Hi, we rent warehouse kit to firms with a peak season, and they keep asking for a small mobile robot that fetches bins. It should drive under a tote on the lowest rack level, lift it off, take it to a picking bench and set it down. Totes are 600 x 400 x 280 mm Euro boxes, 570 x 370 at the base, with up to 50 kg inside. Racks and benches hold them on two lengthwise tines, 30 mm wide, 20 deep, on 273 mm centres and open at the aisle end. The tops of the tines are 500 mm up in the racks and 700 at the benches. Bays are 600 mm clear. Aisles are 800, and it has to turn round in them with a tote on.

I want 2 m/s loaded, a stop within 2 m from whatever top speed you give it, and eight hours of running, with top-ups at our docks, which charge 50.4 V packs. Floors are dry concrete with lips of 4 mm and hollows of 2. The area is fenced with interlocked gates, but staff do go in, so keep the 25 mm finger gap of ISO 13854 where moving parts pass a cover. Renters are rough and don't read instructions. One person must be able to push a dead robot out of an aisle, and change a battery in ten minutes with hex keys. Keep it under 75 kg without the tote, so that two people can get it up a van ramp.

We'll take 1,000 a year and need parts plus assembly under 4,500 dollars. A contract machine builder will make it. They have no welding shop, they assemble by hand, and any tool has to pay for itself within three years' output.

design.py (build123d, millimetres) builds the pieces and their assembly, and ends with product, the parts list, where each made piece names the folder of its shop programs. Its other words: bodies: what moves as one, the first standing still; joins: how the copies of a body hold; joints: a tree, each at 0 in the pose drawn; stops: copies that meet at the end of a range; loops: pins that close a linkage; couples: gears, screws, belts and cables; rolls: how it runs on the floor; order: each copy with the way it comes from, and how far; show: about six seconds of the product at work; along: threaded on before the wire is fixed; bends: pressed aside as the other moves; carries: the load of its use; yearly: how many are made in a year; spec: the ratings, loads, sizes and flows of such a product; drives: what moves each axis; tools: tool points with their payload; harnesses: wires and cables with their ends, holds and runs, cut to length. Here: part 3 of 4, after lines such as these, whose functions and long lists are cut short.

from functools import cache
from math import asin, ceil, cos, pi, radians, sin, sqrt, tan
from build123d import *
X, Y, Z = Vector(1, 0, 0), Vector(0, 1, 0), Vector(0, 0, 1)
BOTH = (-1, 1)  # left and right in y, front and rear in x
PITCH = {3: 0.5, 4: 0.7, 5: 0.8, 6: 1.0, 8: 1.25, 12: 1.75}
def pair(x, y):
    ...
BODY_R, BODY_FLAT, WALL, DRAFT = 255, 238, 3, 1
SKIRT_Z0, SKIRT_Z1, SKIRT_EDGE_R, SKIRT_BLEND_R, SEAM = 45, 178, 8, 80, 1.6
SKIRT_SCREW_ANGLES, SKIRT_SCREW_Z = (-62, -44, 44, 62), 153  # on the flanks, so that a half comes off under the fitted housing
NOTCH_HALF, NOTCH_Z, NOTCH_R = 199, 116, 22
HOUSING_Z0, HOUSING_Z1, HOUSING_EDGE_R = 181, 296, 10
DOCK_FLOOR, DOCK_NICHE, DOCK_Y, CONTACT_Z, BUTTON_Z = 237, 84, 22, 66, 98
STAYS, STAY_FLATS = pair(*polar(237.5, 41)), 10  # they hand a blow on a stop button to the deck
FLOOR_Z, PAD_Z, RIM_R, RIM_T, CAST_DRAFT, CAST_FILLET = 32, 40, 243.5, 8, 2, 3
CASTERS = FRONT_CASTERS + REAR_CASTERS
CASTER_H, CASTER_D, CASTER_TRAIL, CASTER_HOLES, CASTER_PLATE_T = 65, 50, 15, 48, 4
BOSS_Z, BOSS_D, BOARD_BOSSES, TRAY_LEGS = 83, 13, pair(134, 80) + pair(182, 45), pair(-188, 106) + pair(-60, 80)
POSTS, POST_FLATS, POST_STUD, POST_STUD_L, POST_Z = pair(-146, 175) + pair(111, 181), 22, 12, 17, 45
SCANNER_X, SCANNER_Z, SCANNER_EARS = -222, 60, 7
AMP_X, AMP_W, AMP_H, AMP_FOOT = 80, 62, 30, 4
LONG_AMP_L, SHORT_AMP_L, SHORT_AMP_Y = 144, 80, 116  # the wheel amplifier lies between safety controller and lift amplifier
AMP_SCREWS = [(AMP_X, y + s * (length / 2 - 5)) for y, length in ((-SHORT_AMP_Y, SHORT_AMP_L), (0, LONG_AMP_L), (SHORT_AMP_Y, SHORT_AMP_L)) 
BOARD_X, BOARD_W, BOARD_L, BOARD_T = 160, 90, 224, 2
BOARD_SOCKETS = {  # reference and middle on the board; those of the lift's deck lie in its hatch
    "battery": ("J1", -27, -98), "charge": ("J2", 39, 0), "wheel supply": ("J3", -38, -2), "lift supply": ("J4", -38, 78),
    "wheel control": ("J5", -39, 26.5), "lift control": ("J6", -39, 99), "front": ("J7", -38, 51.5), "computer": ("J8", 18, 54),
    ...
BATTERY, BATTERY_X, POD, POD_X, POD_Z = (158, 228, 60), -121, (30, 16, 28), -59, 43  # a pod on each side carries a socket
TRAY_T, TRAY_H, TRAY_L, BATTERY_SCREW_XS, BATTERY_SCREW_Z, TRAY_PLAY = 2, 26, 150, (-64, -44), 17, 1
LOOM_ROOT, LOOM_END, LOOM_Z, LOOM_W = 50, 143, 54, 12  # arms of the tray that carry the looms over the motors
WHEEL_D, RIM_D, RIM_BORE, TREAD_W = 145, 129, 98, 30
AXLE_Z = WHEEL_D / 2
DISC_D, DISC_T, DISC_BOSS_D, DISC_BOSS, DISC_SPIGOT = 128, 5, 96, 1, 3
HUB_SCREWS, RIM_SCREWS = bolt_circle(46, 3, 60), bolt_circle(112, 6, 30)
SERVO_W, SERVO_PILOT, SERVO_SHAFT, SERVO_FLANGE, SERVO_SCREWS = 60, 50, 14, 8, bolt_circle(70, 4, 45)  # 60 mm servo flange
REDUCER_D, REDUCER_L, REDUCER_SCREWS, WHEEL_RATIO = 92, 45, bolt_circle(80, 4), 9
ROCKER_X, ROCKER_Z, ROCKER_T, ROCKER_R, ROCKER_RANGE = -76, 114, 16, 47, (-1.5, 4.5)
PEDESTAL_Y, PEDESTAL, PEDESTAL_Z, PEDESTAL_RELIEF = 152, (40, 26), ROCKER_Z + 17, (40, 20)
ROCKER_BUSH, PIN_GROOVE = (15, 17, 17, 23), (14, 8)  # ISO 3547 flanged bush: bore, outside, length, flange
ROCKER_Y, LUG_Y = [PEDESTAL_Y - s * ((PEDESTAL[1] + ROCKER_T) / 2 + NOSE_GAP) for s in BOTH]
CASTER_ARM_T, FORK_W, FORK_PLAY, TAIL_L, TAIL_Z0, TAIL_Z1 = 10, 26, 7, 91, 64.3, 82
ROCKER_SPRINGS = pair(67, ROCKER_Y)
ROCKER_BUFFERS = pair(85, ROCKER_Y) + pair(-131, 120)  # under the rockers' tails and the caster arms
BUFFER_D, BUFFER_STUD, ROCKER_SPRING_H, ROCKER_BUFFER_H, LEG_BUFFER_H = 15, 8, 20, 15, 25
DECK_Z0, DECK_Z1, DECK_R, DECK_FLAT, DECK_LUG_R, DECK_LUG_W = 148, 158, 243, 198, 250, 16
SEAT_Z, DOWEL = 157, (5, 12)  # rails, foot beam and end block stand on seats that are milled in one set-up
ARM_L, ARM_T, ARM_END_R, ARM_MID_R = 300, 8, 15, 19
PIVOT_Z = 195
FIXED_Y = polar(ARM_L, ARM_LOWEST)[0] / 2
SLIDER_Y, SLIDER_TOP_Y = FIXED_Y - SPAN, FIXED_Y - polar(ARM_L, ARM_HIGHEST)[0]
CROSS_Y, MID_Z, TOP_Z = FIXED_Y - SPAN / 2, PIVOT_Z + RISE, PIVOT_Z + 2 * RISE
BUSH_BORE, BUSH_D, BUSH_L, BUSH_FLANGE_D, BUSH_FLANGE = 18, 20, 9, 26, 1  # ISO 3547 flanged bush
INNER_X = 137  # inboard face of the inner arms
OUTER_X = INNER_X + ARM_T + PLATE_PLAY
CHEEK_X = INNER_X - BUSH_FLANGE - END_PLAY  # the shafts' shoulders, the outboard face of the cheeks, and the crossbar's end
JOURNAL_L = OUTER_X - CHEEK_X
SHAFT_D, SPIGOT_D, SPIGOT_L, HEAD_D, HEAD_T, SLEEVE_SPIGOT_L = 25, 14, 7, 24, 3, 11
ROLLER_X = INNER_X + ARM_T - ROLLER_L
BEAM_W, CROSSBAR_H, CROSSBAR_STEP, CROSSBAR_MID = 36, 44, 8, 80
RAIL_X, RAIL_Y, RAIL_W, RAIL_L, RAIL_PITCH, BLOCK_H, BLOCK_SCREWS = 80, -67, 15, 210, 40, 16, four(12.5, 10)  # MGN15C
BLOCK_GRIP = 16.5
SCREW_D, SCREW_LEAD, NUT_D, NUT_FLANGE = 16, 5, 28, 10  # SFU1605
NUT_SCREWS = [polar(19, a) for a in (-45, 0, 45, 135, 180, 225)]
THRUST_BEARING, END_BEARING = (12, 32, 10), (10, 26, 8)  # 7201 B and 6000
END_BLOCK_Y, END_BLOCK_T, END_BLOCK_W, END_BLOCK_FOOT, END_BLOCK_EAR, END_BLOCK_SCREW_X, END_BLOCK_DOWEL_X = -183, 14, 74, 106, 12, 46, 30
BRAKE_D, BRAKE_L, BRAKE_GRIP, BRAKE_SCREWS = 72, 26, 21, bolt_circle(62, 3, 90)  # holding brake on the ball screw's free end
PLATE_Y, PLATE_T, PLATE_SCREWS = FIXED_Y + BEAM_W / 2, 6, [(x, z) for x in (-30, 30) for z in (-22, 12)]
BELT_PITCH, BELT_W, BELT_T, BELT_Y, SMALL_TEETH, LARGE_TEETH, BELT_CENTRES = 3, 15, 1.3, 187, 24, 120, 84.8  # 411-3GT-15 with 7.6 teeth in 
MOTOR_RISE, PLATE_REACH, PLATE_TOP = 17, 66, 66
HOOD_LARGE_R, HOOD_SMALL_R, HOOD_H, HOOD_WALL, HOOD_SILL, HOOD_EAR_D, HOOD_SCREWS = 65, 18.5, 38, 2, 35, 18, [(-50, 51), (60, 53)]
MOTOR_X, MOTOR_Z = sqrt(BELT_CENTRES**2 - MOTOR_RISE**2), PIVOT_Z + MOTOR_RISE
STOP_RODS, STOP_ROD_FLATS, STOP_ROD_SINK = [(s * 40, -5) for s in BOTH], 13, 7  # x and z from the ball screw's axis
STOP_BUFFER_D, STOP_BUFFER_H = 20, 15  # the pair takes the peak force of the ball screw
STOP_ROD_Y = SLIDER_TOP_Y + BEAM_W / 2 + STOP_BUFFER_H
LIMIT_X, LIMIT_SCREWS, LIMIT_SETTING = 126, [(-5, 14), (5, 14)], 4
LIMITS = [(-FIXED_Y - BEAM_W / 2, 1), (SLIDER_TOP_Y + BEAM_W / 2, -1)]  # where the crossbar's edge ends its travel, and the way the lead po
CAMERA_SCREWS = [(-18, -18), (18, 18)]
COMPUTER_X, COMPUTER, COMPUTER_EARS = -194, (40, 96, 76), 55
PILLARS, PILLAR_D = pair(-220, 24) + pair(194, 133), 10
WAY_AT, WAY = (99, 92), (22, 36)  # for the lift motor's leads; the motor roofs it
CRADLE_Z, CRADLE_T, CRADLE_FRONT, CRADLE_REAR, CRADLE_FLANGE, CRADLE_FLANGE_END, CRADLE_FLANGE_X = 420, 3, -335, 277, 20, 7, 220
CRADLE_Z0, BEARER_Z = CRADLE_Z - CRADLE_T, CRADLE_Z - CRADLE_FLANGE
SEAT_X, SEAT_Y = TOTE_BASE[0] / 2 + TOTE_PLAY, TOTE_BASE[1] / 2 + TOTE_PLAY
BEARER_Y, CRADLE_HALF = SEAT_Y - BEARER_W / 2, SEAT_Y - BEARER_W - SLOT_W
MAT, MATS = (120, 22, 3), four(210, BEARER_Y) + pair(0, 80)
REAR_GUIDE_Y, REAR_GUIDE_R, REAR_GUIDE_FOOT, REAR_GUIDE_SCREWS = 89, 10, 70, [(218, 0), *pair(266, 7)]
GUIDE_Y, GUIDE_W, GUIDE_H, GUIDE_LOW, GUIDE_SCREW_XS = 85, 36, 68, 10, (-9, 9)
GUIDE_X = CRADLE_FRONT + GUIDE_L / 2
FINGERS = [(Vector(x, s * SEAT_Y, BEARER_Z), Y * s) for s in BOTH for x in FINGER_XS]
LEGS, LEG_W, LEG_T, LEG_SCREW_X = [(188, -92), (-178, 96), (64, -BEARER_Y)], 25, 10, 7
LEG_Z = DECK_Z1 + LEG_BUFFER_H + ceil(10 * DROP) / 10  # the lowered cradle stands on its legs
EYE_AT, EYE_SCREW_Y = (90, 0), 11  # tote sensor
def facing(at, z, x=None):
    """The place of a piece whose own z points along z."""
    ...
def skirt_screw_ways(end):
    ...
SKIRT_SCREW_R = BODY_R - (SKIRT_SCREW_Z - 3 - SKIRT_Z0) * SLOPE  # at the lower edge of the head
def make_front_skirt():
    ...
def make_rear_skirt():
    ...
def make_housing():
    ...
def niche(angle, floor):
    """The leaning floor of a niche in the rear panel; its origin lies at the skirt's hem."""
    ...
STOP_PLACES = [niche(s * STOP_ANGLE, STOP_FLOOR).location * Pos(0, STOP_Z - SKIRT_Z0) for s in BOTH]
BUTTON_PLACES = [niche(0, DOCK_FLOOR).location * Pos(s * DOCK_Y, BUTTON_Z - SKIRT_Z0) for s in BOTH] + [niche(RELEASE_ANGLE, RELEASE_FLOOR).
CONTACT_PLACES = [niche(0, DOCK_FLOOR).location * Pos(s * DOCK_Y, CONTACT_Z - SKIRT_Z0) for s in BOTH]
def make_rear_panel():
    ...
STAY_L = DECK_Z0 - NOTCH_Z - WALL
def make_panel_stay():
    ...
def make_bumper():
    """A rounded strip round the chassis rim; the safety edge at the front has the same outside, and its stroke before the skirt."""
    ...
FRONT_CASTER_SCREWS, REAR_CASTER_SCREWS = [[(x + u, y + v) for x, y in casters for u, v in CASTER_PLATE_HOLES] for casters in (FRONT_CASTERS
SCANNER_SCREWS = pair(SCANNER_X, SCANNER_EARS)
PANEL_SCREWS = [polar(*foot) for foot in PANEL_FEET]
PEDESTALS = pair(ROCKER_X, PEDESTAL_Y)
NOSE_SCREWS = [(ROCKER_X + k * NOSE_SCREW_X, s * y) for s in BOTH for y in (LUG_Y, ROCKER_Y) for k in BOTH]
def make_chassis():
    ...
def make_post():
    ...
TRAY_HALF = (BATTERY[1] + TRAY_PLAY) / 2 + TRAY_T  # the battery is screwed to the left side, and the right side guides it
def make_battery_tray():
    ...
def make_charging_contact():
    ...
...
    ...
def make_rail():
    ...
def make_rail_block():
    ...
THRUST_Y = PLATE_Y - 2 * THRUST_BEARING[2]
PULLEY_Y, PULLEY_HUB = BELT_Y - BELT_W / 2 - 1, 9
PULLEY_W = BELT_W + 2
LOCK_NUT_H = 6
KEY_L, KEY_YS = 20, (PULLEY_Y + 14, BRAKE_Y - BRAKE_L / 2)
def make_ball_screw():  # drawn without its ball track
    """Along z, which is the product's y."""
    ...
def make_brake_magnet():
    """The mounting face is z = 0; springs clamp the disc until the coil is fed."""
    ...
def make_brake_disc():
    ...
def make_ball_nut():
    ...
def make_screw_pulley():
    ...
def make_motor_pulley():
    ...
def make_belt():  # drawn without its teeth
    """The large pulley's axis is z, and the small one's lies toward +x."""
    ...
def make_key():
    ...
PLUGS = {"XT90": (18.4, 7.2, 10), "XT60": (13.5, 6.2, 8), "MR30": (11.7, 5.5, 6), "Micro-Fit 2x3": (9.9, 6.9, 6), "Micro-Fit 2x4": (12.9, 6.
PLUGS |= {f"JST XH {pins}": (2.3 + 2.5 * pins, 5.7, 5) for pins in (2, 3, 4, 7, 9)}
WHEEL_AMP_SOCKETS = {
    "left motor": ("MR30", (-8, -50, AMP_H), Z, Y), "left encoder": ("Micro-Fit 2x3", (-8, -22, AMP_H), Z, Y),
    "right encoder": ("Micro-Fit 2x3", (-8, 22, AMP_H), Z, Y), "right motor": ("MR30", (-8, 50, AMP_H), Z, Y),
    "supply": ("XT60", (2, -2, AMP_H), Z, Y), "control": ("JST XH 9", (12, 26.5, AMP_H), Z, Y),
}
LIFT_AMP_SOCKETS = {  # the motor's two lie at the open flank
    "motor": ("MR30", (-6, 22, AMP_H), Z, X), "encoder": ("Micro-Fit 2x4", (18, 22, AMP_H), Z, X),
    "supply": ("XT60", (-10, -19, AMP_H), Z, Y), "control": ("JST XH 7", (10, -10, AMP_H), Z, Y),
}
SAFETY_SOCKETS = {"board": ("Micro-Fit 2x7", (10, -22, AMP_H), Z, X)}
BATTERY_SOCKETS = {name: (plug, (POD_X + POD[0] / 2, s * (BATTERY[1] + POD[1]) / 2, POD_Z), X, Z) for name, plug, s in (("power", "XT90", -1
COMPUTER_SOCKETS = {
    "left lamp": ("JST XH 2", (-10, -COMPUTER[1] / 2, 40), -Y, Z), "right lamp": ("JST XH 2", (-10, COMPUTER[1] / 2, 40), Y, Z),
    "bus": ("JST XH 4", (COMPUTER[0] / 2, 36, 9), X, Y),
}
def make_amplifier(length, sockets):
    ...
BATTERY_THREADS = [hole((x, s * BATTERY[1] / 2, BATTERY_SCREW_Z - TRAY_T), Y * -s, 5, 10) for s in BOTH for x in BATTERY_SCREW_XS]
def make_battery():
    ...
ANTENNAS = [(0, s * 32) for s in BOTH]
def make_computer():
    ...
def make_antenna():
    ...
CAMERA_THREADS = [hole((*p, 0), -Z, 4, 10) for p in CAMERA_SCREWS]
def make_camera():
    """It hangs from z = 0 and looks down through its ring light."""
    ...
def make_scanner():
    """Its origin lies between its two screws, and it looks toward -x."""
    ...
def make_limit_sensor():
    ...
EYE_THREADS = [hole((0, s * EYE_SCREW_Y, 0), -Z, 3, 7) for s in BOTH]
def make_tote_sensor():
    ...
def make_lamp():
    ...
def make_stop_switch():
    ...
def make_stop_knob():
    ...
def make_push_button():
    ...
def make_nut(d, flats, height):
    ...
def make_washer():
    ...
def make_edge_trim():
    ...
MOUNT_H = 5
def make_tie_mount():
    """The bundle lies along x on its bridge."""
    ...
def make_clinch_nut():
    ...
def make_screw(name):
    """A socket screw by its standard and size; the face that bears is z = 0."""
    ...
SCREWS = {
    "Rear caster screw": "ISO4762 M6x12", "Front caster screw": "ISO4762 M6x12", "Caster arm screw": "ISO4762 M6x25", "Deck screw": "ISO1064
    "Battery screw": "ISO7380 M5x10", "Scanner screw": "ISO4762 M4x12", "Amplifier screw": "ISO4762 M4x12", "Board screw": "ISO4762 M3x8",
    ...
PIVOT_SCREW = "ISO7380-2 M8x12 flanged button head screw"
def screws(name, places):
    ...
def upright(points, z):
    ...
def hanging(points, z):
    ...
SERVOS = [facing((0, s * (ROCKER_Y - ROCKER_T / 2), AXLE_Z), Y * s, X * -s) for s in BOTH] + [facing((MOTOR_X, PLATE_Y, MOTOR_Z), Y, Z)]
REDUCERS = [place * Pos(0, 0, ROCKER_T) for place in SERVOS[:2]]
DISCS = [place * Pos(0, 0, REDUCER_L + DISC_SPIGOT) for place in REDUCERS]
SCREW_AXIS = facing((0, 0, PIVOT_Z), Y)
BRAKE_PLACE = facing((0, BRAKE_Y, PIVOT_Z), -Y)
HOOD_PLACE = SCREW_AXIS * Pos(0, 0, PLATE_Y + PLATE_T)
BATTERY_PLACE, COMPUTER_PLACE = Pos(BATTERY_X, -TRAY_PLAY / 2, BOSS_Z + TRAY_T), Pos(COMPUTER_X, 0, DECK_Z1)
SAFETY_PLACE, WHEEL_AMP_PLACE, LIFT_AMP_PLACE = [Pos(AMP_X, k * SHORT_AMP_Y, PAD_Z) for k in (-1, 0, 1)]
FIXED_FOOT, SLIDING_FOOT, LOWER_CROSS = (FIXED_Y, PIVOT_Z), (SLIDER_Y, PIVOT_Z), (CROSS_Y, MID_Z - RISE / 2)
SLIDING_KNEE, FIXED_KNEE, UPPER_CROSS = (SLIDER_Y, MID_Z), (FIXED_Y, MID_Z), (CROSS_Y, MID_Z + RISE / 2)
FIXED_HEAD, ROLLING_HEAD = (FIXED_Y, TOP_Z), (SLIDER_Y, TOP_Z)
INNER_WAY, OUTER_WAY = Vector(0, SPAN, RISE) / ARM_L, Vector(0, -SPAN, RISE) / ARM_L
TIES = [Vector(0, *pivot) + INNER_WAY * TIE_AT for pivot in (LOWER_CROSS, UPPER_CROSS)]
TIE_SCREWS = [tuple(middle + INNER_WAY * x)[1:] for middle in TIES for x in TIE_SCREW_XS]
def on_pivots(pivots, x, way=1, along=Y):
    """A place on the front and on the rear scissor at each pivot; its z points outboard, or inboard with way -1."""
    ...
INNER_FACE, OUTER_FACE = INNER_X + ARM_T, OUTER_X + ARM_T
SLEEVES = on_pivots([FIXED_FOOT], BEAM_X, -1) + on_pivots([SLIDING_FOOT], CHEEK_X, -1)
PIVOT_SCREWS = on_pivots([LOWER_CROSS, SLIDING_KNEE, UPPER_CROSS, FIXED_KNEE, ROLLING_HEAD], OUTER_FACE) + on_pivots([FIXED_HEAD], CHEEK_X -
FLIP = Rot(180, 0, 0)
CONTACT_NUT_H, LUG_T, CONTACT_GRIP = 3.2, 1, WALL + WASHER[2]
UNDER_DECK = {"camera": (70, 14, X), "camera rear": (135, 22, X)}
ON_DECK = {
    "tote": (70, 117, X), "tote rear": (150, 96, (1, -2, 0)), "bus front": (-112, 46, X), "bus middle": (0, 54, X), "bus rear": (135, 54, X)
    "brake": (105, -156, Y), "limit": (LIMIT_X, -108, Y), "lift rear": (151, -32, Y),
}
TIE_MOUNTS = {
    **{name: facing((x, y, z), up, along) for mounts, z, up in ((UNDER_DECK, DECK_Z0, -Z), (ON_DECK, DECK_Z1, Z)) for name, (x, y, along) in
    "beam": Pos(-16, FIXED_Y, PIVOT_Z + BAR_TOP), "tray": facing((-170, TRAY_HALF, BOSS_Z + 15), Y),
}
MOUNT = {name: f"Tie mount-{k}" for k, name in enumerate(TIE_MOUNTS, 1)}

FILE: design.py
if __name__ == "__main__":
    bush, rocker_bush, buffer, rocker_buffer = make_bush(BUSH_BORE, BUSH_D, BUSH_L, BUSH_FLANGE_D), make_bush(*ROCKER_BUSH), make_buffer(STOP_BUFFER_H, STOP_BUFFER_D, 6), make_buffer(ROCKER_BUFFER_H)
    caster_plate, caster_fork, caster_wheel = make_caster_plate(), make_caster_fork(), make_caster_wheel()
    post, rocker, lug, caster_arm, rocker_pin = make_post(), make_rocker(), make_pivot_lug(), make_caster_arm(), make_rocker_pin()
    stator, brake, encoder, rotor = make_servo_stator(), make_servo_brake(), make_servo_encoder(), make_servo_rotor()
    case, sun, carrier, hub_bearing, hub_seal = make_reducer_case(), make_reducer_sun(), make_reducer_carrier(), make_ring(60, 75, 14), make_hub_seal()
    disc, rim, tread = make_wheel_disc(), make_wheel_rim(), make_tread()
    rail, rail_block, stop_rod, limit_sensor, pillar = make_rail(), make_rail_block(), make_stop_rod(), make_limit_sensor(), make_housing_pillar()
    thrust_inner, thrust_outer = make_ring(THRUST_BEARING[0], 18.4, THRUST_BEARING[2]), make_ring(18.44, *THRUST_BEARING[1:])
    inner_arm, foot_arm, roller_arm, cheek = make_inner_arm(), make_foot_arm(), make_roller_arm(), make_cheek()
    cross_shaft, tie_bar, stud, foot_sleeve, roller = make_cross_shaft(), make_tie_bar(), make_pivot_stud(), make_foot_sleeve(), make_roller()
    side_guide, front_guide, leg, mat, clinch_nut = make_side_guide(), make_front_guide(), make_rest_leg(), make_mat(), make_clinch_nut()
    stop_switch, stop_knob, push_button, panel_nut = make_stop_switch(), make_stop_knob(), make_push_button(), make_nut(16, 19, 4)
    contact, contact_nut, lamp, antenna, tie_mount = make_charging_contact(), make_nut(6, 10, CONTACT_NUT_H), make_lamp(), make_antenna(), make_tie_mount()
    leg_buffer, lock_nut, washer, dowel, key = make_buffer(LEG_BUFFER_H), make_nut(12, 18, LOCK_NUT_H), make_washer(), make_dowel(), make_key()
    rocker_spring, panel_stay, bearer, rear_guide, roller_stud = make_buffer(ROCKER_SPRING_H), make_panel_stay(), make_bearer(), make_rear_guide(), make_roller_stud()
    assembly = Compound(children=[
        Location() * make_chassis(),  # Chassis-1
        Location() * make_front_skirt(),  # Front skirt-1
        Location() * make_rear_skirt(),  # Rear skirt-1
        Location() * make_housing(),  # Housing-1
        Location() * make_rear_panel(),  # Rear panel-1
        Location() * make_bumper(),  # Bumper-1
        Rot(0, 0, 180) * make_bumper(),  # Safety edge-1
        *screws("Skirt screw", [facing(out * SKIRT_SCREW_R + Z * SKIRT_SCREW_Z, out) for out in SKIRT_SCREW_WAYS]),  # Skirt screw
        *screws("Housing screw", upright(PILLARS, HOUSING_Z1)),  # Housing screw
        *screws("Panel screw", upright(PANEL_SCREWS, SKIRT_Z0 + WALL) + hanging(STAYS, NOTCH_Z)),  # Panel screw
        *[place * panel_stay for place in upright(STAYS, DECK_Z0 - STAY_L)],  # Panel stay
        *screws("Stay screw", upright(STAYS, DECK_Z1)),  # Stay screw
        *[place * stop_switch for place in STOP_PLACES],  # Stop switch
        *[place * stop_knob for place in STOP_PLACES],  # Stop knob
        BUTTON_PLACES[0] * push_button,  # Power button-1
        BUTTON_PLACES[1] * push_button,  # Reset button-1
        BUTTON_PLACES[2] * push_button,  # Release button-1
        *[place * Pos(0, 0, -WALL) * FLIP * panel_nut for place in STOP_PLACES + BUTTON_PLACES],  # Panel nut
        *[place * contact for place in CONTACT_PLACES],  # Charging contact
        *[place * Pos(0, 0, -CONTACT_GRIP) * washer for place in CONTACT_PLACES],  # Contact washer
        *[place * Pos(0, 0, -CONTACT_GRIP - z) * FLIP * contact_nut for z in (0, CONTACT_NUT_H + LUG_T) for place in CONTACT_PLACES],  # Contact nut
        *[place * caster_plate for place in upright(CASTERS, 0)],  # Caster plate
        *[place * caster_fork for place in upright(CASTERS, 0)],  # Caster fork

        *[facing((x + CASTER_TRAIL, y, CASTER_D / 2), Y) * caster_wheel for x, y in CASTERS],  # Caster wheel
        *screws("Front caster screw", hanging(FRONT_CASTER_SCREWS, CASTER_H - CASTER_PLATE_T)),  # Front caster screw
        *screws("Rear caster screw", hanging(REAR_CASTER_SCREWS, CASTER_H - CASTER_PLATE_T)),  # Rear caster screw
        *[place * post for place in upright(POSTS, POST_Z)],  # Post
        Pos(BATTERY_X, 0, BOSS_Z) * make_battery_tray(),  # Battery tray-1
        *screws("Tray screw", upright(TRAY_LEGS, BOSS_Z + TRAY_T)),  # Tray screw
        BATTERY_PLACE * make_battery(),  # Battery-1
        *screws("Battery screw", [facing((BATTERY_X + x, -TRAY_HALF, BOSS_Z + BATTERY_SCREW_Z), -Y) for x in BATTERY_SCREW_XS]),  # Battery screw
        Pos(SCANNER_X, 0, SCANNER_Z) * make_scanner(),  # Scanner-1
        *screws("Scanner screw", upright(SCANNER_SCREWS, SCANNER_Z + 4)),  # Scanner screw
        WHEEL_AMP_PLACE * make_amplifier(LONG_AMP_L, WHEEL_AMP_SOCKETS),  # Wheel amplifier-1
        LIFT_AMP_PLACE * make_amplifier(SHORT_AMP_L, LIFT_AMP_SOCKETS),  # Lift amplifier-1
        SAFETY_PLACE * make_amplifier(SHORT_AMP_L, SAFETY_SOCKETS),  # Safety controller-1
        *screws("Amplifier screw", upright(AMP_SCREWS, PAD_Z + AMP_FOOT)),  # Amplifier screw
        Pos(BOARD_X, 0, BOSS_Z) * make_power_board(),  # Power board-1
        *screws("Board screw", upright(BOARD_BOSSES, BOSS_Z + BOARD_T)),  # Board screw
        *[facing((*p, ROCKER_Z), -Y) * rocker for p in pair(ROCKER_X, ROCKER_Y)],  # Rocker
        *[facing((*p, ROCKER_Z), -Y) * lug for p in pair(ROCKER_X, LUG_Y)],  # Pivot lug
        *[facing((ROCKER_X, s * (y + k * ROCKER_T / 2), ROCKER_Z), Y * s * k) * rocker_bush for s in BOTH for k, y in zip(BOTH, (ROCKER_Y, LUG_Y))],  # Rocker bush
        *[facing((ROCKER_X, s * PEDESTAL_Y, ROCKER_Z), Y * -s) * rocker_pin for s in BOTH],  # Rocker pin
        *screws("Pin screw", upright(PEDESTALS, PEDESTAL_Z)),  # Pin screw
        *[facing((0, 0, z), Z * s) * caster_arm for s, z in zip(BOTH, (CASTER_H + CASTER_ARM_T, CASTER_H))],  # Caster arm
        *screws("Caster arm screw", hanging(NOSE_SCREWS, CASTER_H)),  # Caster arm screw
        *[place * rocker_buffer for place in upright(ROCKER_BUFFERS, POST_Z)],  # Rocker buffer
        *[place * rocker_spring for place in upright(ROCKER_SPRINGS, POST_Z)],  # Rocker spring
        *[facing((x, STOP_ROD_Y, PIVOT_Z + z), -Y) * buffer for x, z in STOP_RODS],  # Buffer
        *[place * leg_buffer for place in upright(LEGS, DECK_Z1)],  # Leg buffer
        *[place * stator for place in SERVOS],  # Servo stator
        *[place * brake for place in SERVOS],  # Servo brake
        *[place * encoder for place in SERVOS],  # Servo encoder
        *[place * rotor for place in SERVOS],  # Servo rotor
        *screws("Servo screw", [place * spot for place in SERVOS[:2] for spot in hanging(SERVO_SCREWS, -SERVO_FLANGE)]),  # Servo screw
        *[place * case for place in REDUCERS],  # Reducer case
        *[place * sun for place in REDUCERS],  # Reducer sun
        *[place * carrier for place in REDUCERS],  # Reducer carrier
        *[place * Pos(0, 0, 25) * hub_bearing for place in REDUCERS],  # Hub bearing
        *[place * Pos(0, 0, 39) * hub_seal for place in REDUCERS],  # Hub seal
        *screws("Reducer screw", [place * spot for place in SERVOS[:2] for spot in hanging(REDUCER_SCREWS, 0)]),  # Reducer screw
        *[place * disc for place in DISCS],  # Wheel disc
        *[place * Pos(0, 0, -TREAD_W) * rim for place in DISCS],  # Wheel rim
        *[place * Pos(0, 0, -TREAD_W) * tread for place in DISCS],  # Tread
        *screws("Hub screw", [place * spot for place in DISCS for spot in upright(HUB_SCREWS, DISC_T + DISC_BOSS)]),  # Hub screw
        *screws("Rim screw", [place * spot for place in DISCS for spot in upright(RIM_SCREWS, DISC_T)]),  # Rim screw
        Pos(0, 0, DECK_Z0) * make_deck(),  # Deck-1
        *screws("Deck screw", upright(POSTS, DECK_Z1)),  # Deck screw
        *[place * dowel for place in upright(DOWELS, SEAT_Z - DOWEL[1] / 2)],  # Dowel
        Pos(0, 0, DECK_Z0) * make_camera(),  # Floor camera-1
        *screws("Camera screw", upright(CAMERA_SCREWS, DECK_Z1)),  # Camera screw
        *[place * pillar for place in upright(PILLARS, DECK_Z1)],  # Housing pillar
        *screws("Pillar screw", hanging(PILLARS, DECK_Z0)),  # Pillar screw
        COMPUTER_PLACE * make_computer(),  # Computer-1
        *[COMPUTER_PLACE * place * antenna for place in upright(ANTENNAS, COMPUTER[2])],  # Antenna
        *screws("Computer screw", upright(COMPUTER_SCREWS, DECK_Z1 + 3)),  # Computer screw
        *[place * lamp for place in LAMP_PLACES],  # Lamp
        *screws("Lamp screw", upright(LAMP_SCREWS, DECK_Z1 + 2)),  # Lamp screw
        *[Pos(s * RAIL_X, RAIL_Y, SEAT_Z) * rail for s in BOTH],  # Rail
        *screws("Rail screw", upright(RAIL_SCREWS, SEAT_Z + 5.5)),  # Rail screw
        *[Pos(s * RAIL_X, SLIDER_Y, SEAT_Z) * rail_block for s in BOTH],  # Rail block
        Pos(0, *SLIDING_FOOT) * make_crossbar(),  # Crossbar-1
        *screws("Block screw", [Pos(s * RAIL_X + x, SLIDER_Y + y, SEAT_Z + BLOCK_H + BLOCK_GRIP) for s in BOTH for x, y in BLOCK_SCREWS]),  # Block screw
        SCREW_AXIS * make_ball_screw(),  # Ball screw-1
        SCREW_AXIS * Pos(0, 0, SLIDER_Y - BEAM_W / 2) * make_ball_nut(),  # Ball nut-1
        *screws("Nut screw", [SCREW_AXIS * place for place in hanging(NUT_SCREWS, SLIDER_Y - BEAM_W / 2 - NUT_FLANGE)]),  # Nut screw
        Pos(0, *FIXED_FOOT) * make_foot_beam(),  # Foot beam-1
        *screws("Beam screw", upright(FOOT_BEAM_SCREWS, SEAT_Z + BEAM_GRIP)),  # Beam screw
        *[SCREW_AXIS * Pos(0, 0, THRUST_Y + z) * thrust_outer for z in (0, THRUST_BEARING[2])],  # Thrust bearing outer ring
        *[SCREW_AXIS * Pos(0, 0, THRUST_Y + z) * thrust_inner for z in (0, THRUST_BEARING[2])],  # Thrust bearing inner ring
        *[SCREW_AXIS * Pos(0, 0, PLATE_Y + z) * lock_nut for z in (0, LOCK_NUT_H)],  # Lock nut
        Pos(0, END_BLOCK_Y, PIVOT_Z) * make_end_block(),  # End block-1
        *screws("End block screw", upright(END_BLOCK_SCREWS, SEAT_Z + END_BLOCK_EAR)),  # End block screw
        SCREW_AXIS * Pos(0, 0, END_BLOCK_Y) * FLIP * make_ring(15.14, *END_BEARING[1:]),  # End bearing outer ring-1
        SCREW_AXIS * Pos(0, 0, END_BLOCK_Y) * FLIP * make_ring(END_BEARING[0], 15.1, END_BEARING[2]),  # End bearing inner ring-1
        BRAKE_PLACE * make_brake_magnet(),  # Brake magnet-1
        BRAKE_PLACE * make_brake_disc(),  # Brake disc-1
        *screws("Brake screw", [BRAKE_PLACE * place for place in upright(BRAKE_SCREWS, BRAKE_GRIP)]),  # Brake screw
        facing((0, PLATE_Y + PLATE_T, PIVOT_Z), -Y) * make_motor_plate(),  # Motor plate-1
        *screws("Plate screw", [facing((x, PLATE_Y + PLATE_T, PIVOT_Z + z), Y) for x, z in PLATE_SCREWS]),  # Plate screw
        *screws("Lift servo screw", [SERVOS[2] * place for place in hanging(SERVO_SCREWS, -SERVO_FLANGE)]),  # Lift servo screw
        *[Pos(0, y, PIVOT_Z + 4.7) * key for y in KEY_YS],  # Key
        SCREW_AXIS * Pos(0, 0, PULLEY_Y) * make_screw_pulley(),  # Screw pulley-1
        SERVOS[2] * Pos(0, 0, PULLEY_Y - PLATE_Y) * make_motor_pulley(),  # Motor pulley-1
        *screws("Set screw", [Pos(0, PULLEY_Y + PULLEY_W + 4, PIVOT_Z + 12.2), facing((MOTOR_X + SHAFT_FLAT + 6, PULLEY_Y - 4.5, MOTOR_Z), X)]),  # Set screw
        facing((0, BELT_Y, PIVOT_Z), Y, (MOTOR_X, 0, MOTOR_RISE)) * make_belt(),  # Belt-1
        HOOD_PLACE * make_belt_hood(),  # Belt hood-1
        *screws("Hood screw", [HOOD_PLACE * Pos(x, -z, HOOD_WALL) for x, z in HOOD_SCREWS]),  # Hood screw
        *[facing((x, STOP_ROD_Y, PIVOT_Z + z), Y) * stop_rod for x, z in STOP_RODS],  # Stop rod
        *screws("Stop rod screw", [facing((x, PLATE_Y - STOP_ROD_SINK, PIVOT_Z + z), Y) for x, z in STOP_RODS]),  # Stop rod screw
        *[Pos(LIMIT_X, y, DECK_Z1) * Rot(0, 0, 90 - 90 * way) * limit_sensor for y, way in LIMITS],  # Limit sensor
        *screws("Sensor screw", upright(SENSOR_SCREWS, DECK_Z1 + 9)),  # Sensor screw
        *[place * inner_arm for place in on_pivots([LOWER_CROSS, UPPER_CROSS], INNER_X, along=INNER_WAY)],  # Inner arm
        *[place * foot_arm for place in on_pivots([LOWER_CROSS], OUTER_X, along=OUTER_WAY)],  # Foot arm
        *[place * roller_arm for place in on_pivots([UPPER_CROSS], OUTER_X, along=OUTER_WAY)],  # Roller arm
        *[place * bush for place in on_pivots([SLIDING_FOOT, LOWER_CROSS, FIXED_KNEE], INNER_X, -1)],  # Bush
        *[place * bush for place in on_pivots([FIXED_HEAD, SLIDING_KNEE, UPPER_CROSS], INNER_X, -1)],  # Bush
        *[place * bush for place in on_pivots([FIXED_FOOT], OUTER_X, -1) + on_pivots([ROLLING_HEAD], ROLLER_X, -1) + on_pivots([ROLLING_HEAD], INNER_FACE)],  # Bush
        *[facing(middle, X, INNER_WAY) * tie_bar for middle in TIES],  # Tie bar
        *screws("Tie screw", on_pivots(TIE_SCREWS, INNER_FACE)),  # Tie screw
        *[facing((0, *pivot), X) * cross_shaft for pivot in (SLIDING_KNEE, FIXED_KNEE, LOWER_CROSS, UPPER_CROSS)],  # Cross shaft
        *[place * roller_stud for place in on_pivots([ROLLING_HEAD], OUTER_X)],  # Roller stud
        *[place * roller for place in on_pivots([ROLLING_HEAD], INNER_FACE, -1)],  # Roller
        *[place * stud for place in on_pivots([FIXED_HEAD], CHEEK_X, -1)],  # Pivot stud
        *[place * make_screw(PIVOT_SCREW) for place in PIVOT_SCREWS],  # Pivot screw
        *[place * foot_sleeve for place in SLEEVES],  # Foot sleeve
        *screws("Sleeve screw", [place * Pos(0, 0, -JOURNAL_L - HEAD_T) * FLIP for place in SLEEVES]),  # Sleeve screw
        *[facing((x, 0, TOP_Z), X) * cheek for x in (-CHEEK_X, CHEEK_X - ARM_T)],  # Cheek
        Location() * make_cradle(),  # Cradle-1
        *screws("Cheek screw", upright(CHEEK_SCREWS, CRADLE_Z)),  # Cheek screw
        *[Pos(0, s * BEARER_Y, BEARER_Z) * bearer for s in BOTH],  # Bearer
        *screws("Bearer screw", upright(BEARER_SCREWS, CRADLE_Z)),  # Bearer screw
        *[place * leg for place in upright(LEGS[:2], LEG_Z)],  # Rest leg
        Pos(*LEGS[2], LEG_Z) * make_side_leg(),  # Side leg-1
        *screws("Leg screw", upright(LEG_SCREWS[:4], CRADLE_Z)),  # Leg screw
        *[Pos(GUIDE_X, s * GUIDE_Y, CRADLE_Z) * front_guide for s in BOTH],  # Front guide
        *[place * clinch_nut for place in hanging(GUIDE_SCREWS, CRADLE_Z0)],  # Clinch nut
        *screws("Front guide screw", upright(GUIDE_SCREWS, CRADLE_Z + GUIDE_WALL)),  # Front guide screw
        *[facing(at, out, Z.cross(out)) * side_guide for at, out in FINGERS],  # Side guide
        *screws("Side guide screw", FINGER_SCREWS),  # Side guide screw
        *[facing((SEAT_X, s * REAR_GUIDE_Y, REAR_GUIDE_Z), X) * rear_guide for s in BOTH],  # Rear guide
        *screws("Rear guide screw", upright(REAR_SCREWS, CRADLE_Z)),  # Rear guide screw
        *[place * mat for place in upright(MATS, CRADLE_Z)],  # Mat
        Pos(*EYE_AT, CRADLE_Z0) * make_tote_sensor(),  # Tote sensor-1
        *screws("Tote sensor screw", upright(EYE_SCREWS, CRADLE_Z)),  # Tote sensor screw
        *[place * tie_mount for place in TIE_MOUNTS.values()],  # Tie mount
        Pos(*WAY_AT, DECK_Z0) * make_edge_trim(),  # Edge trim-1
        Pos(0, 0, CRADLE_Z + MAT[2]) * make_tote(),  # Tote-1
    ])


# ---------------------------------------------------------------- product


def n(name, *numbers):
    return [f"{name}-{k}" for k in numbers]


def lot(name, count, which=1):
    """The first, second, ... set of so many copies."""
    return n(name, *range((which - 1) * count + 1, which * count + 1))


def made(material, finish, *names):
    return {name: {"folder": name.lower().replace(" ", "_"), "material": material, "finish": finish} for name in names}


def bought(name, material, finish, grams, *threads):
    return {"bought": name, "material": material, "finish": finish, "grams": grams, **({"threads": list(threads)} if threads else {})}


def thread(male, d, start, end, pitch=None):
    return {"male": male, "d": d, "pitch": pitch or PITCH[d], "from": list(Vector(start)), "to": list(Vector(end))}


def threads_in(holes):
    return [thread(False, h["d"], h["at"], h["at"] + h["along"] * h["depth"]) for h in holes]


def put(copies, way=None, travel=60):
    copies = [copies] if isinstance(copies, str) else copies
    return {"put": copies, **({"from": list(way), "travel": travel} if way is not None else {})}


def group(name, *steps):
    return {"group": name, "steps": list(steps)}


def hinge(name, on, moves, at, axis, **more):
    return {"name": name, "type": "hinge", "on": on, "moves": moves, "at": list(at), "axis": list(axis), **more}


SERVO = "servo motor 60 mm, 48 V 400 W 1.27 Nm 3000 rpm, with absolute encoder and power-off brake"
REDUCER = "planetary hub reducer 9:1, 63 Nm, 4000 N radial, IP65"
CASTER = "twin-wheel swivel caster 50 mm, polyurethane, 80 kg"
GUIDE_RAIL = f"linear guide MGN15C, {RAIL_L} mm"
BALL_SCREW = "ball screw SFU1605 C7, ends machined"
STOP_BUTTON = "emergency stop button 16 mm, 2 NC, 24 V 1 A, with leads"
BRAKE = "power-off holding brake 24 V 11 W, 5 Nm, keyed bore 10, with leads"
BLUE, BLACK, BLACK_PAINT = "#0f6fd0 plastic", "#2b2d33 plastic", "#24262b paint"
SIDES = ((1, "left", -1), (2, "right", 1))

PIECES = {
    **made("aluminium A356", BLACK_PAINT, "Chassis"),
    **made("PC-ABS", BLUE, "Front skirt", "Rear skirt"),
    **made("PC-ABS", BLACK, "Housing", "Belt hood"),
    **made("PC-ABS V0", BLACK, "Rear panel"),
    **made("PA6-GF30", BLACK, "Front guide"),
    **made("rubber EPDM", "black rubber", "Bumper", "Mat"),
    **made("TPU", "black rubber", "Tread"),
    **made("mild steel S235", "zinc steel", "Post", "Motor plate", "Stop rod", "Panel stay"),
    **made("structural steel S355", "zinc steel", "Caster arm"),
    **made("galvanised steel DX51D", "zinc steel", "Battery tray"),
    **made("brass C360", "nickel", "Charging contact"),
    **made("FR4", "green plastic", "Power board"),
    **made("aluminium 6061-T6", "aluminium", "Rocker", "Pivot lug", "Wheel disc", "Wheel rim", "Deck", "Foot beam", "End block", "Housing pillar"),
    **made("steel C45", "blackened steel", "Crossbar", "Tie bar"),
    **made("structural steel S355", BLACK_PAINT, "Inner arm", "Foot arm", "Roller arm", "Cheek", "Side guide", "Rear guide"),
    **made("alloy steel 42CrMo4", "blackened steel", "Cross shaft", "Roller stud", "Pivot stud", "Foot sleeve", "Rocker pin", "Roller"),
    **made("aluminium 5052-H32", BLACK_PAINT, "Cradle"),
    **made("aluminium 6061-T6", BLACK_PAINT, "Rest leg", "Side leg", "Bearer"),
    **{name: {"bought": size, "finish": "zinc steel" if name in ("Hub screw", "Rim screw") else "blackened steel"} for name, size in SCREWS.items()},
    "Pivot screw": bought(PIVOT_SCREW, "steel", "zinc steel", 9, thread(True, 8, (0, 0, 0), (0, 0, -12))),
    "Dowel": {"bought": "ISO2338 5x12"},
    "Lock nut": {"bought": "ISO4035 M12x1"},
    "Contact nut": {"bought": "ISO4035 M6"},
    "Contact washer": {"bought": "ISO7093 M6"},
    "Clinch nut": {"bought": "CLINCH M5"},
    "Panel nut": bought("panel nut M16x1", "brass", "nickel", 4, thread(False, 16, (0, 0, 0), (0, 0, 4), 1)),
    "Key": bought("parallel key DIN 6885 3 x 3 x 20", "steel", "steel", 1.4),
    "Tote": {**bought("Euro container 600 x 400 x 280", "PP", "#155fd0 plastic", 2300), "prop": True},
    "Servo stator": bought(SERVO, "aluminium", "black paint", 900),
    "Servo rotor": bought(SERVO, "steel", "steel", 420),
    "Servo brake": bought(SERVO, "steel", "dark grey paint", 400),
    "Servo encoder": bought(SERVO, "aluminium", "black plastic", 80),
    "Reducer case": bought(REDUCER, "steel", "steel", 1100, *[thread(False, 6, (*p, 0), (*p, 14)) for p in REDUCER_SCREWS]),
    "Reducer sun": bought(REDUCER, "steel", "steel", 80),
    "Reducer carrier": bought(REDUCER, "steel", "steel", 540, *[thread(False, 8, (*p, REDUCER_L), (*p, REDUCER_L - 14)) for p in HUB_SCREWS]),
    "Hub bearing": bought(REDUCER, "steel", "steel", 60),
    "Hub seal": bought(REDUCER, "rubber NBR", "black rubber", 10),
    "Caster plate": bought(CASTER, "steel", "zinc steel", 160),
    "Caster fork": bought(CASTER, "steel", "zinc steel", 150),
    "Caster wheel": bought(CASTER, "polyurethane", "dark grey plastic", 140),
    "Rail": bought(GUIDE_RAIL, "steel", "steel", 220),
    "Rail block": bought(GUIDE_RAIL, "steel", "steel", 60, *[thread(False, 3, (*p, BLOCK_H), (*p, BLOCK_H - 5)) for p in BLOCK_SCREWS]),
    "Ball screw": bought(BALL_SCREW, "steel", "steel", 520, thread(True, 12, (0, 0, PULLEY_Y), (0, 0, PLATE_Y - 2), 1)),
    "Ball nut": bought(BALL_SCREW, "steel", "steel", 220),
    "Thrust bearing outer ring": bought("angular contact ball bearing 7201 B 2RS", "steel", "steel", 26),
    "Thrust bearing inner ring": bought("angular contact ball bearing 7201 B 2RS", "steel", "steel", 11),
    "End bearing outer ring": {"bought": "BEARING 6000"},
    "End bearing inner ring": {"bought": "BEARING 6000"},
    "Brake magnet": bought(BRAKE, "steel", "zinc steel", 560),
    "Brake disc": bought(BRAKE, "steel", "steel", 70),
    "Screw pulley": bought("timing pulley 120-3GT-15, keyed bore 10", "aluminium", "aluminium", 240, thread(False, 4, (0, -13, PULLEY_W + 4), (0, -6.2, PULLEY_W + 4))),
    "Motor pulley": bought("timing pulley 24-3GT-15, D-bore 14", "steel", "steel", 55, thread(False, 4, (0, 12.5, -4.5), (0, SHAFT_FLAT, -4.5))),
    "Belt": bought("timing belt 411-3GT-15", "rubber", "black rubber", 16),
    "Bush": bought("flanged bush 18 x 20 x 9, PTFE-lined, ISO 3547", "bronze", "bronze", 6),
    "Rocker bush": bought("flanged bush 15 x 17 x 17, PTFE-lined, ISO 3547", "bronze", "bronze", 8),
    **{
        name: bought(f"polyurethane buffer {BUFFER_D} x {height}, M5 stud", "polyurethane", "#c98a2b plastic", grams, thread(True, 5, (0, 0, 0), (0, 0, -BUFFER_STUD)))
        for name, height, grams in (("Rocker buffer", ROCKER_BUFFER_H, 7), ("Leg buffer", LEG_BUFFER_H, 9))
    },
    "Buffer": bought(f"polyurethane buffer {STOP_BUFFER_D} x {STOP_BUFFER_H}, 90 Shore A, M6 stud", "polyurethane", "#c98a2b plastic", 11, thread(True, 6, (0, 0, 0), (0, 0, -BUFFER_STUD))),
    "Rocker spring": bought(f"rubber buffer spring {BUFFER_D} x {ROCKER_SPRING_H}, 45 Shore A, 20 N/mm, M5 stud", "rubber NR", "black rubber", 7, thread(True, 5, (0, 0, 0), (0, 0, -BUFFER_STUD))),
    "Edge trim": bought("edge trim for 10 mm plate, 102 long", "rubber EPDM", "black rubber", 3),
    "Battery": bought("lithium-ion battery pack 50.4 V 12 Ah with BMS protection, thermistor and 25 A fuse", "aluminium", "#2f9c9c paint", 5500, *threads_in(BATTERY_THREADS)),
    "Wheel amplifier": bought("dual servo amplifier 48 V, 2 x 15 A, 35 A peak, CANopen, two-channel STO and high-side brake outputs", "aluminium", "dark grey paint", 550),
    "Lift amplifier": bought("servo amplifier 48 V 15 A, 35 A peak, CANopen, two-channel STO and brake output", "aluminium", "dark grey paint", 300),
    "Safety controller": bought("safety controller 24 V 3 W, PL e: contact and 8k2 inputs, monitored reset, one instant and two delayed 2 A outputs", "plastic", "yellow plastic", 200),
    "Computer": bought("fanless navigation computer 24 V 10 W with IMU, Wi-Fi and terminated CAN", "aluminium", "aluminium", 550, *[thread(True, 6.35, (*p, COMPUTER[2]), (*p, COMPUTER[2] + 6), 0.706) for p in ANTENNAS]),
    "Antenna": bought("Wi-Fi stub antenna, SMA", "plastic", "black plastic", 8, thread(False, 6.35, (0, 0, 0), (0, 0, 7), 0.706)),
    "Floor camera": bought("floor code camera 24 V 4 W, global shutter, ring light, CAN", "aluminium", "dark grey paint", 200, *threads_in(CAMERA_THREADS)),
    "Scanner": bought("solid-state obstacle lidar 24 V 3 W, 5 m, terminated CAN, no safety rating", "plastic", "black plastic", 90),
    "Limit sensor": bought("inductive proximity sensor 24 V, 5 mm, slotted foot, with lead", "plastic", "yellow plastic", 25),
    "Tote sensor": bought("diffuse photoelectric sensor 24 V, connector type", "plastic", "black plastic", 20, *threads_in(EYE_THREADS)),
    "Tie mount": bought("self-adhesive cable tie mount 19 x 19", "PA6", "white plastic", 1),
    "Lamp": bought("LED status bar 24 V 1 W", "plastic", "#123f8c plastic", 20),
    "Safety edge": bought("pressure-sensitive safety edge 24 V, 8k2 end resistor, bent to radius", "rubber EPDM", "black rubber", 220),
    "Stop switch": bought(STOP_BUTTON, "plastic", "yellow plastic", 12, thread(True, 16, (0, 0, 0), (0, 0, -10), 1)),
    "Stop knob": bought(STOP_BUTTON, "plastic", "red plastic", 10),
    "Power button": bought("latching push button switch 16 mm, 60 V 3 A", "stainless steel", "steel", 15, thread(True, 16, (0, 0, 0), (0, 0, -10), 1)),
    "Release button": bought("latching push button switch 16 mm, 1 NO + 1 NC, 60 V 3 A", "stainless steel", "steel", 15, thread(True, 16, (0, 0, 0), (0, 0, -10), 1)),
    "Reset button": bought("momentary push button switch 16 mm, 24 V 2 A", "stainless steel", "steel", 15, thread(True, 16, (0, 0, 0), (0, 0, -10), 1)),
}

BODIES = {
    "frame": ["Chassis-1"],
    "slider": ["Crossbar-1", "Ball nut-1", *lot("Nut screw", 6), *lot("Rail block", 2), *lot("Block screw", 8), *n("Foot sleeve", 3, 4), *n("Sleeve screw", 3, 4)],
    "lift screw": ["Ball screw-1", *lot("Thrust bearing inner ring", 2), "End bearing inner ring-1", *lot("Lock nut", 2), *lot("Key", 2), "Screw pulley-1", "Set screw-1", "Brake disc-1"],
    "lift rotor": ["Servo rotor-3", "Motor pulley-1", "Set screw-2"],
    "foot arms": [*lot("Foot arm", 2), *n("Bush", 13, 14), *n("Cross shaft", 1, 3), *lot("Pivot screw", 4)],
    "lower inner arms": [*n("Inner arm", 1, 2), *lot("Bush", 6), "Tie bar-1", *lot("Tie screw", 4)],
    "upper inner arms": [*n("Inner arm", 3, 4), *lot("Bush", 6, 2), "Tie bar-2", *lot("Tie screw", 4, 2)],
    # The rollers turn on their bushes, but are counted with the arms that carry them
    "roller arms": [*lot("Roller arm", 2), *n("Cross shaft", 2, 4), *lot("Roller stud", 2), *lot("Roller", 2), *n("Bush", 15, 16, 17, 18), *n("Pivot screw", *range(5, 11))],
    "cradle": [
        "Cradle-1", *lot("Cheek", 2), *lot("Pivot stud", 2), *n("Pivot screw", 11, 12), *lot("Cheek screw", 8), *lot("Bearer", 2), *lot("Bearer screw", 10), *lot("Rest leg", 2), "Side leg-1", *lot("Leg screw", 4),
        *lot("Front guide", 2), *lot("Clinch nut", 4), *lot("Front guide screw", 4), *lot("Side guide", 4), *lot("Side guide screw", 8), *lot("Rear guide", 2), *lot("Rear guide screw", 6),
        *lot("Mat", 6), "Tote sensor-1", *lot("Tote sensor screw", 2), "Tote-1",
    ],
}
LIFT_RANGE = [round(-FIXED_Y - SLIDER_Y, 2), round(SLIDER_TOP_Y - SLIDER_Y, 2)]  # 152 at the slider are 400 at the cradle

JOINTS = [
    {"name": "lift", "type": "slide", "on": "frame", "moves": "slider", "at": [0, *SLIDING_FOOT], "axis": list(Y), "range": LIFT_RANGE},
    hinge("lift screw", "frame", "lift screw", (0, *FIXED_FOOT), Y),
    hinge("lift rotor", "frame", "lift rotor", SERVOS[2].position, Y),
    hinge("fixed foot", "frame", "foot arms", (0, *FIXED_FOOT), X),
    hinge("sliding foot", "slider", "lower inner arms", (0, *SLIDING_FOOT), X),
    hinge("sliding knee", "foot arms", "upper inner arms", (0, *SLIDING_KNEE), X),
    hinge("fixed knee", "lower inner arms", "roller arms", (0, *FIXED_KNEE), X),
    hinge("cradle hinge", "upper inner arms", "cradle", (0, *FIXED_HEAD), X),
]
COUPLES = [
    {"follows": "lift screw", "drive": "lift", "ratio": -360 / SCREW_LEAD, "between": ["Ball screw-1", "Ball nut-1"], "unit": True},
    {"follows": "lift rotor", "drive": "lift screw", "between": ["Motor pulley-1", "Screw pulley-1"], "belt": "Belt-1"},
]
# 1.27 N m through the 5:1 belt and the 5 mm lead at 87 %; the amplifier limits the peak
DRIVES = [{"joint": "lift", "by": ["Servo stator-3", "Servo rotor-3"], "rated": 6900, "peak": 10000, "speed": 50, "brake": True}]
STOPS = [{"joint": "lift", "at": LIFT_RANGE[0], "between": ["Rest leg-1", "Leg buffer-1"]}, {"joint": "lift", "at": LIFT_RANGE[1], "between": ["Crossbar-1", "Buffer-1"]}]
# All screws in metal are set with medium thread locker, which has no join of its own
JOINS = [
    ["Bumper-1", "Chassis-1", "glue"], ["Safety edge-1", "Chassis-1", "glue"], ["End bearing inner ring-1", "Ball screw-1", "press"],
    *[[f"Bush-{6 * stage + 2 * eye + k}", f"Inner arm-{2 * stage + k}", "press"] for stage in (0, 1) for eye in range(3) for k in (1, 2)],
    *[[nut, "Cradle-1", "press"] for nut in lot("Clinch nut", 4)],  # the sheet flows into the nuts' grooves
    *[[MOUNT[name], "Deck-1", "glue"] for name in UNDER_DECK | ON_DECK], [MOUNT["beam"], "Foot beam-1", "glue"], [MOUNT["tray"], "Battery tray-1", "glue"],
    *[[dowel, "Deck-1", "press"] for dowel in lot("Dowel", 4)],
    *[join for mat, seat in zip(lot("Mat", 6), 2 * lot("Bearer", 2) + 2 * ["Cradle-1"]) for join in ([mat, seat, "glue"], ["Tote-1", mat, "rests"])],
]
ROLLING = []
for k, side, s in SIDES:
    rocker_body, wheel_body, rotor_body, axle = f"{side} rocker", f"{side} wheel", f"{side} rotor", (0, s * ROCKER_Y, AXLE_Z)
    BODIES[rocker_body] = [f"{name}-{k}" for name in ("Rocker", "Pivot lug", "Caster arm", "Caster plate", "Servo stator", "Servo brake", "Servo encoder", "Reducer case", "Hub bearing", "Hub seal")]
    BODIES[rocker_body] += lot("Rocker bush", 2, k) + [copy for name in ("Servo", "Reducer", "Caster arm", "Front caster") for copy in lot(f"{name} screw", 4, k)]
    BODIES[wheel_body] = [f"{name}-{k}" for name in ("Reducer carrier", "Wheel disc", "Wheel rim", "Tread")] + lot("Hub screw", 3, k) + lot("Rim screw", 6, k)
    BODIES[rotor_body] = [f"Servo rotor-{k}", f"Reducer sun-{k}"]
    JOINTS += [
        hinge(rocker_body, "frame", rocker_body, (*PEDESTALS[k - 1], ROCKER_Z), -Y, range=list(ROCKER_RANGE)),
        hinge(wheel_body, rocker_body, wheel_body, DISCS[k - 1].position - Y * s * TREAD_W / 2, -Y),
        hinge(rotor_body, rocker_body, rotor_body, axle, -Y),
    ]
    COUPLES.append({"follows": rotor_body, "drive": wheel_body, "ratio": WHEEL_RATIO, "between": [f"Reducer sun-{k}", f"Reducer carrier-{k}"], "unit": True})
    DRIVES.append({"joint": wheel_body, "by": [f"Servo stator-{k}", f"Servo rotor-{k}"], "rated": 10.8, "peak": 32, "speed": 2000, "brake": True})
    STOPS += [
        {"joint": rocker_body, "at": ROCKER_RANGE[0], "between": [f"Rocker-{k}", f"Rocker buffer-{k}"]},
        {"joint": rocker_body, "at": ROCKER_RANGE[1], "between": [f"Caster arm-{k}", f"Rocker buffer-{k + 2}"]},
    ]
    JOINS += [
        [f"Tread-{k}", f"Wheel rim-{k}", "overmould"],
        [f"Bush-{12 + k}", f"Foot arm-{k}", "press"], [f"Bush-{14 + k}", f"Roller-{k}", "press"], [f"Bush-{16 + k}", f"Roller-{k}", "press"],
        [f"Rocker bush-{2 * k - 1}", f"Rocker-{k}", "press"], [f"Rocker bush-{2 * k}", f"Pivot lug-{k}", "press"],
    ]
    ROLLING.append([wheel_body, f"Tread-{k}"])
for k, ((x, y), carrier_body) in enumerate(zip(CASTERS, ("left rocker", "right rocker", "frame", "frame")), 1):
    BODIES[f"caster {k}"], BODIES[f"caster wheel {k}"] = n("Caster fork", k), n("Caster wheel", k)
    JOINTS += [hinge(f"caster {k}", carrier_body, f"caster {k}", (x, y, CASTER_H), Z), hinge(f"caster wheel {k}", f"caster {k}", f"caster wheel {k}", (x + CASTER_TRAIL, y, CASTER_D / 2), -Y)]
    ROLLING.append([f"caster wheel {k}", f"Caster wheel-{k}"])


def servo_unit(k):
    return [f"Servo {part}-{k}" for part in ("stator", "rotor", "brake", "encoder")]


def caster_unit(k):
    return [f"Caster {part}-{k}" for part in ("plate", "fork", "wheel")]


def bogie_steps(k, side, s):
    """The caster arm's screws get their torque through the floor, once the pin has lined rocker and lug up."""
    out = Y * s
    reducer = [f"Reducer {part}-{k}" for part in ("case", "sun", "carrier")] + [f"Hub bearing-{k}", f"Hub seal-{k}"]
    return [
        group(
            f"{side} drive", put(f"Rocker-{k}"), put(f"Rocker bush-{2 * k - 1}", -out),
            put(reducer, out), put(lot("Reducer screw", 4, k), -out), put(servo_unit(k), -out), put(lot("Servo screw", 4, k), -out, 160),
        ),
        group(f"{side} lug", put(f"Pivot lug-{k}"), put(f"Rocker bush-{2 * k}", out)),
        group(
            f"{side} bogie", put(f"Caster arm-{k}"), put(caster_unit(k), -Z), put(lot("Front caster screw", 4, k), -Z, 90),
            put(f"@{side} drive", Z, 100), put(f"@{side} lug", Z), put(lot("Caster arm screw", 4, k), -Z),
        ),
        put(f"@{side} bogie", Z, 170), put(f"Rocker pin-{k}", out, 80), put(f"Pin screw-{k}", Z),
    ]


def wheel_steps(k, side, s):
    out = Y * s
    return [
        group(f"{side} wheel", put(f"Wheel rim-{k}"), put(f"Tread-{k}", out), put(f"Wheel disc-{k}", out), put(lot("Rim screw", 6, k), out)),  # the tread comes moulded on its rim
        put(f"@{side} wheel", out, 80), put(lot("Hub screw", 3, k), out),
    ]


def bushed_steps(k, out):
    """The bushes go into the arms and the roller of one scissor."""
    return [
        group(f"lower arm {k}", put(f"Inner arm-{k}"), put(n("Bush", k, k + 2, k + 4), -out)),
        group(f"upper arm {k}", put(f"Inner arm-{k + 2}"), put(n("Bush", k + 6, k + 8, k + 10), -out), put(f"Pivot stud-{k}", out), put(f"Cheek-{k}", -out), put(f"Pivot screw-{k + 10}", -out)),
        group(f"foot arm {k}", put(f"Foot arm-{k}"), put(f"Bush-{k + 12}", -out)),
        group(f"roller arm {k}", put(f"Roller-{k}"), put(f"Bush-{k + 14}", -out), put(f"Bush-{k + 16}", out), put(f"Roller stud-{k}", -out), put(f"Roller arm-{k}", out), put(f"Pivot screw-{k + 8}", out)),
    ]


def bearer_steps(k, out):
    return [put(f"Bearer-{k}"), put(n("Mat", k, k + 2), Z), put(lot("Side guide", 2, k), out), put(lot("Side guide screw", 4, k), -out)]


def skirt_steps(name, end, first):
    return [put(name, X * end, 270), *[put(f"Skirt screw-{k}", out) for k, out in enumerate(skirt_screw_ways(end), first)]]


# The lift is built, wired and run in on its deck; four screws hold it to the posts.
LIFT_STEPS = [
    put("Deck-1"), put(["Floor camera-1", *map(MOUNT.get, UNDER_DECK)], -Z), put(lot("Camera screw", 2) + lot("Dowel", 4), Z),
    {"put": ["Edge trim-1"], "in_place": "wound"},  # a strip that is pushed on round the edge
    put(lot("Rail", 2) + lot("Limit sensor", 2) + [MOUNT[name] for name in ON_DECK], Z, 150), put(lot("Rail screw", 10) + lot("Sensor screw", 4), Z, 150), put(lot("Rail block", 2), -Y, 130),
    put(lot("Lamp", 2) + ["Computer-1"], Z, 160), put(lot("Lamp screw", 4) + lot("Computer screw", 2) + lot("Antenna", 2), Z, 160),
    group(
        "screw", put("Foot beam-1"), put(lot("Stop rod", 2), -Y), put(lot("Stop rod screw", 2), Y), put(lot("Buffer", 2), -Y),
        *[put([f"Thrust bearing {ring} ring-{k}" for ring in ("outer", "inner")], Y) for k in (1, 2)],
        group("nut", put(["Ball screw-1", "Ball nut-1"]), put("Crossbar-1", Y, 380), put(lot("Nut screw", 6), -Y, 80)), put("@nut", -Y, 100), put("Lock nut-1", Y), put("Lock nut-2", Y),
        group("end block", put("End block-1"), put(["End bearing outer ring-1", "End bearing inner ring-1"], Y)), put("@end block", -Y),
        put("Motor plate-1", Y), put(lot("Plate screw", 4), Y), put(lot("Key", 2), Z), put("Screw pulley-1", Y), put("Set screw-1", Z, 80),
        put(["Brake magnet-1", "Brake disc-1"], -Y), put(lot("Brake screw", 3), -Y),
    ),
    # The block screws are tightened last, with the crossbar where the nut holds it.
    put("@screw", Z, 180), put(lot("Beam screw", 4) + lot("End block screw", 2), Z, 160), put(lot("Block screw", 8), Z, 160),
    {"put": servo_unit(3), "path": [[0, -35, 0], [0, 0, 130]]}, {"put": lot("Lift servo screw", 4), "path": [[0, -160, 0], [0, 0, 130]]},
    group("belt", put("Motor pulley-1"), {"put": ["Belt-1"], "path": [[MOTOR_X / 2, 0, MOTOR_RISE / 2], [0, 40, 0]]}),
    put("@belt", Y, 90), put("Set screw-2", X, 160), put("Belt hood-1", Y, 90), put(lot("Hood screw", 2), Y, 90),
    put(lot("Leg buffer", 3) + [MOUNT["beam"]], Z, 160),
    group(
        "scissors", *bushed_steps(1, -X), *bushed_steps(2, X),
        # The tie screws get their torque with both shafts in the bushes and the frame clamped flat.
        group("lower frame", put("@lower arm 1"), put(["Tie bar-1", *n("Cross shaft", 2, 3)], X), put("@lower arm 2", X), put(n("Tie screw", 1, 3), -X), put(n("Tie screw", 2, 4), X)),
        group("upper frame", put("@upper arm 1"), put(["Tie bar-2", *n("Cross shaft", 1, 4)], X), put("@upper arm 2", X), put(n("Tie screw", 5, 7), -X), put(n("Tie screw", 6, 8), X), put("@roller arm 1", -X)),
        put("@upper frame"), {"put": ["@lower frame"], "path": [[10, 0, 0], [0, 0, -60]]}, put("@roller arm 2", X),
        put("@foot arm 1", -X), put("@foot arm 2", X), put(n("Pivot screw", 1, 3, 5, 7), -X), put(n("Pivot screw", 2, 4, 6, 8), X),
    ),
    put("@scissors", Z, 150), put(n("Foot sleeve", 1, 3), -X, 130), put(n("Foot sleeve", 2, 4), X, 130), put(n("Sleeve screw", 1, 3), -X, 160), put(n("Sleeve screw", 2, 4), X, 160),
    put(lot("Housing pillar", 4), Z, 280), put(lot("Pillar screw", 4), -Z),
]
ORDER = [
    put("Chassis-1"),
    put(caster_unit(3), -Z, 80), put(caster_unit(4), -Z, 80), put(lot("Rear caster screw", 8), -Z, 90),
    put(lot("Post", 4), Z, 130), put(lot("Rocker buffer", 4) + lot("Rocker spring", 2), Z, 130),
    put("Bumper-1", X, 200), put("Safety edge-1", -X, 200),
    *[step for side in SIDES for step in bogie_steps(*side)],
    group(
        "rear panel", put("Rear panel-1"), put(lot("Panel stay", 2), Z), put(n("Panel screw", 4, 5), -Z, 90),
        put("Release button-1", BUTTON_PLACES[2].z_axis.direction), put("Panel nut-5", -BUTTON_PLACES[2].z_axis.direction),
        *[step for k, place in enumerate(STOP_PLACES, 1) for step in (put([f"Stop switch-{k}", f"Stop knob-{k}"], place.z_axis.direction), put(f"Panel nut-{k}", -place.z_axis.direction))],
        put(["Power button-1", "Reset button-1", *lot("Charging contact", 2)], niche(0, DOCK_FLOOR).z_dir),
        *[put(copies, -niche(0, DOCK_FLOOR).z_dir) for copies in (n("Panel nut", 3, 4) + lot("Contact washer", 2), n("Contact nut", 1, 2), n("Contact nut", 3, 4))],
    ),
    put("@rear panel", Z, 130), put(lot("Panel screw", 3), Z, 130),
    put(["Wheel amplifier-1", "Lift amplifier-1", "Safety controller-1", "Power board-1", "Battery tray-1"], Z, 130), put(lot("Amplifier screw", 6) + lot("Board screw", 4) + lot("Tray screw", 4), Z, 130),
    put(MOUNT["tray"], Y, 30), put("Scanner-1", Z, 100), put(lot("Scanner screw", 2), Z, 100),
    group("lift", *LIFT_STEPS), put("@lift", Z, 100), put(lot("Deck screw", 4) + lot("Stay screw", 2), Z, 280),
    *[step for side in SIDES for step in wheel_steps(*side)],
    put("Housing-1", Z, 260), put(lot("Housing screw", 4), Z, 150),
    group(
        "cradle", put("Cradle-1"), put(lot("Clinch nut", 4), -Z), put(lot("Front guide", 2) + n("Mat", 5, 6), Z), put(lot("Front guide screw", 4), Z, 100),
        put([*lot("Rear guide", 2), *lot("Rest leg", 2), "Tote sensor-1"], -Z, 80), put(lot("Rear guide screw", 6) + lot("Leg screw", 4) + lot("Tote sensor screw", 2), Z, 100),
    ),
    group("left bearer", *bearer_steps(1, -Y), put("Side leg-1", -Z), put(n("Bearer screw", 9, 10), Z)), group("right bearer", *bearer_steps(2, Y)),
    put("@cradle", Z, 200), put("@left bearer", Z, 200), put("@right bearer", Z, 200), put(lot("Cheek screw", 8) + lot("Bearer screw", 8), Z, 100),
    put("Battery-1", -X, 250), put(lot("Battery screw", 2), -Y, 140),
    *skirt_steps("Front skirt-1", -1, 1), *skirt_steps("Rear skirt-1", 1, 5),
    put("Tote-1", Z, 100),
]


# ---------------------------------------------------------------- wiring


def xyz(point):
    return [round(v, 3) for v in Vector(point)]


def on_board(name):
    return {"board": "Power board-1", "ref": BOARD_SOCKETS[name][0], "keyed": "each lead is marked, and cut to reach its own socket"}


def in_hatch(name):
    """A lead of the lift, which is plugged from above once the deck is on."""
    return on_board(name) | {"after": "Deck screw-1"}


def over(name, dx, dy, z):
    """A point on the way to a socket of the board."""
    _, x, y = BOARD_SOCKETS[name]
    return [BOARD_X + x + dx, y + dy, z]


UNITS = {
    "Wheel amplifier": (WHEEL_AMP_PLACE, WHEEL_AMP_SOCKETS), "Lift amplifier": (LIFT_AMP_PLACE, LIFT_AMP_SOCKETS), "Safety controller": (SAFETY_PLACE, SAFETY_SOCKETS),
    "Battery": (BATTERY_PLACE, BATTERY_SOCKETS), "Computer": (COMPUTER_PLACE, COMPUTER_SOCKETS),
}


def plugged(unit, name):
    place, sockets = UNITS[unit]
    plug, at, out, row = sockets[name]
    return {"on": f"{unit}-1", "by": plug, "at": xyz(place.position + at + out * (PLUGS[plug][2] + 0.5)), "out": xyz(out), "row": xyz(row), "keyed": "marker sleeves"}


def lead(copy, at, out, row, pitch=1.8):
    return {"on": copy, "by": "lead", "at": xyz(at), "out": xyz(out), "row": xyz(row), "pitch": pitch}


def tie(copy, at, along):
    return {"tie": copy, "at": xyz(at), "along": xyz(along)}


def mounted(name, bundle):
    """The tie on a tie mount, round a bundle of that diameter."""
    place = TIE_MOUNTS[name]
    return tie(MOUNT[name], (place * Pos(0, 0, MOUNT_H + bundle / 2 + 0.2)).position, place.x_axis.direction)


def loom_ties(s, bundle):
    """Two ties round an arm of the tray."""
    return {f"arm{k}": tie("Battery tray-1", (x, s * (TRAY_HALF + bundle / 2 + 0.2), BOSS_Z + LOOM_Z), X) for k, x in enumerate((-38, 14), 1)}


def strands(start, end, size, nets, first=1):
    return [[net, f"{start}.{k + 1}", f"{end}.{k + first}", f"{size} {colour}", amps] for k, (net, colour, amps) in enumerate(nets)]
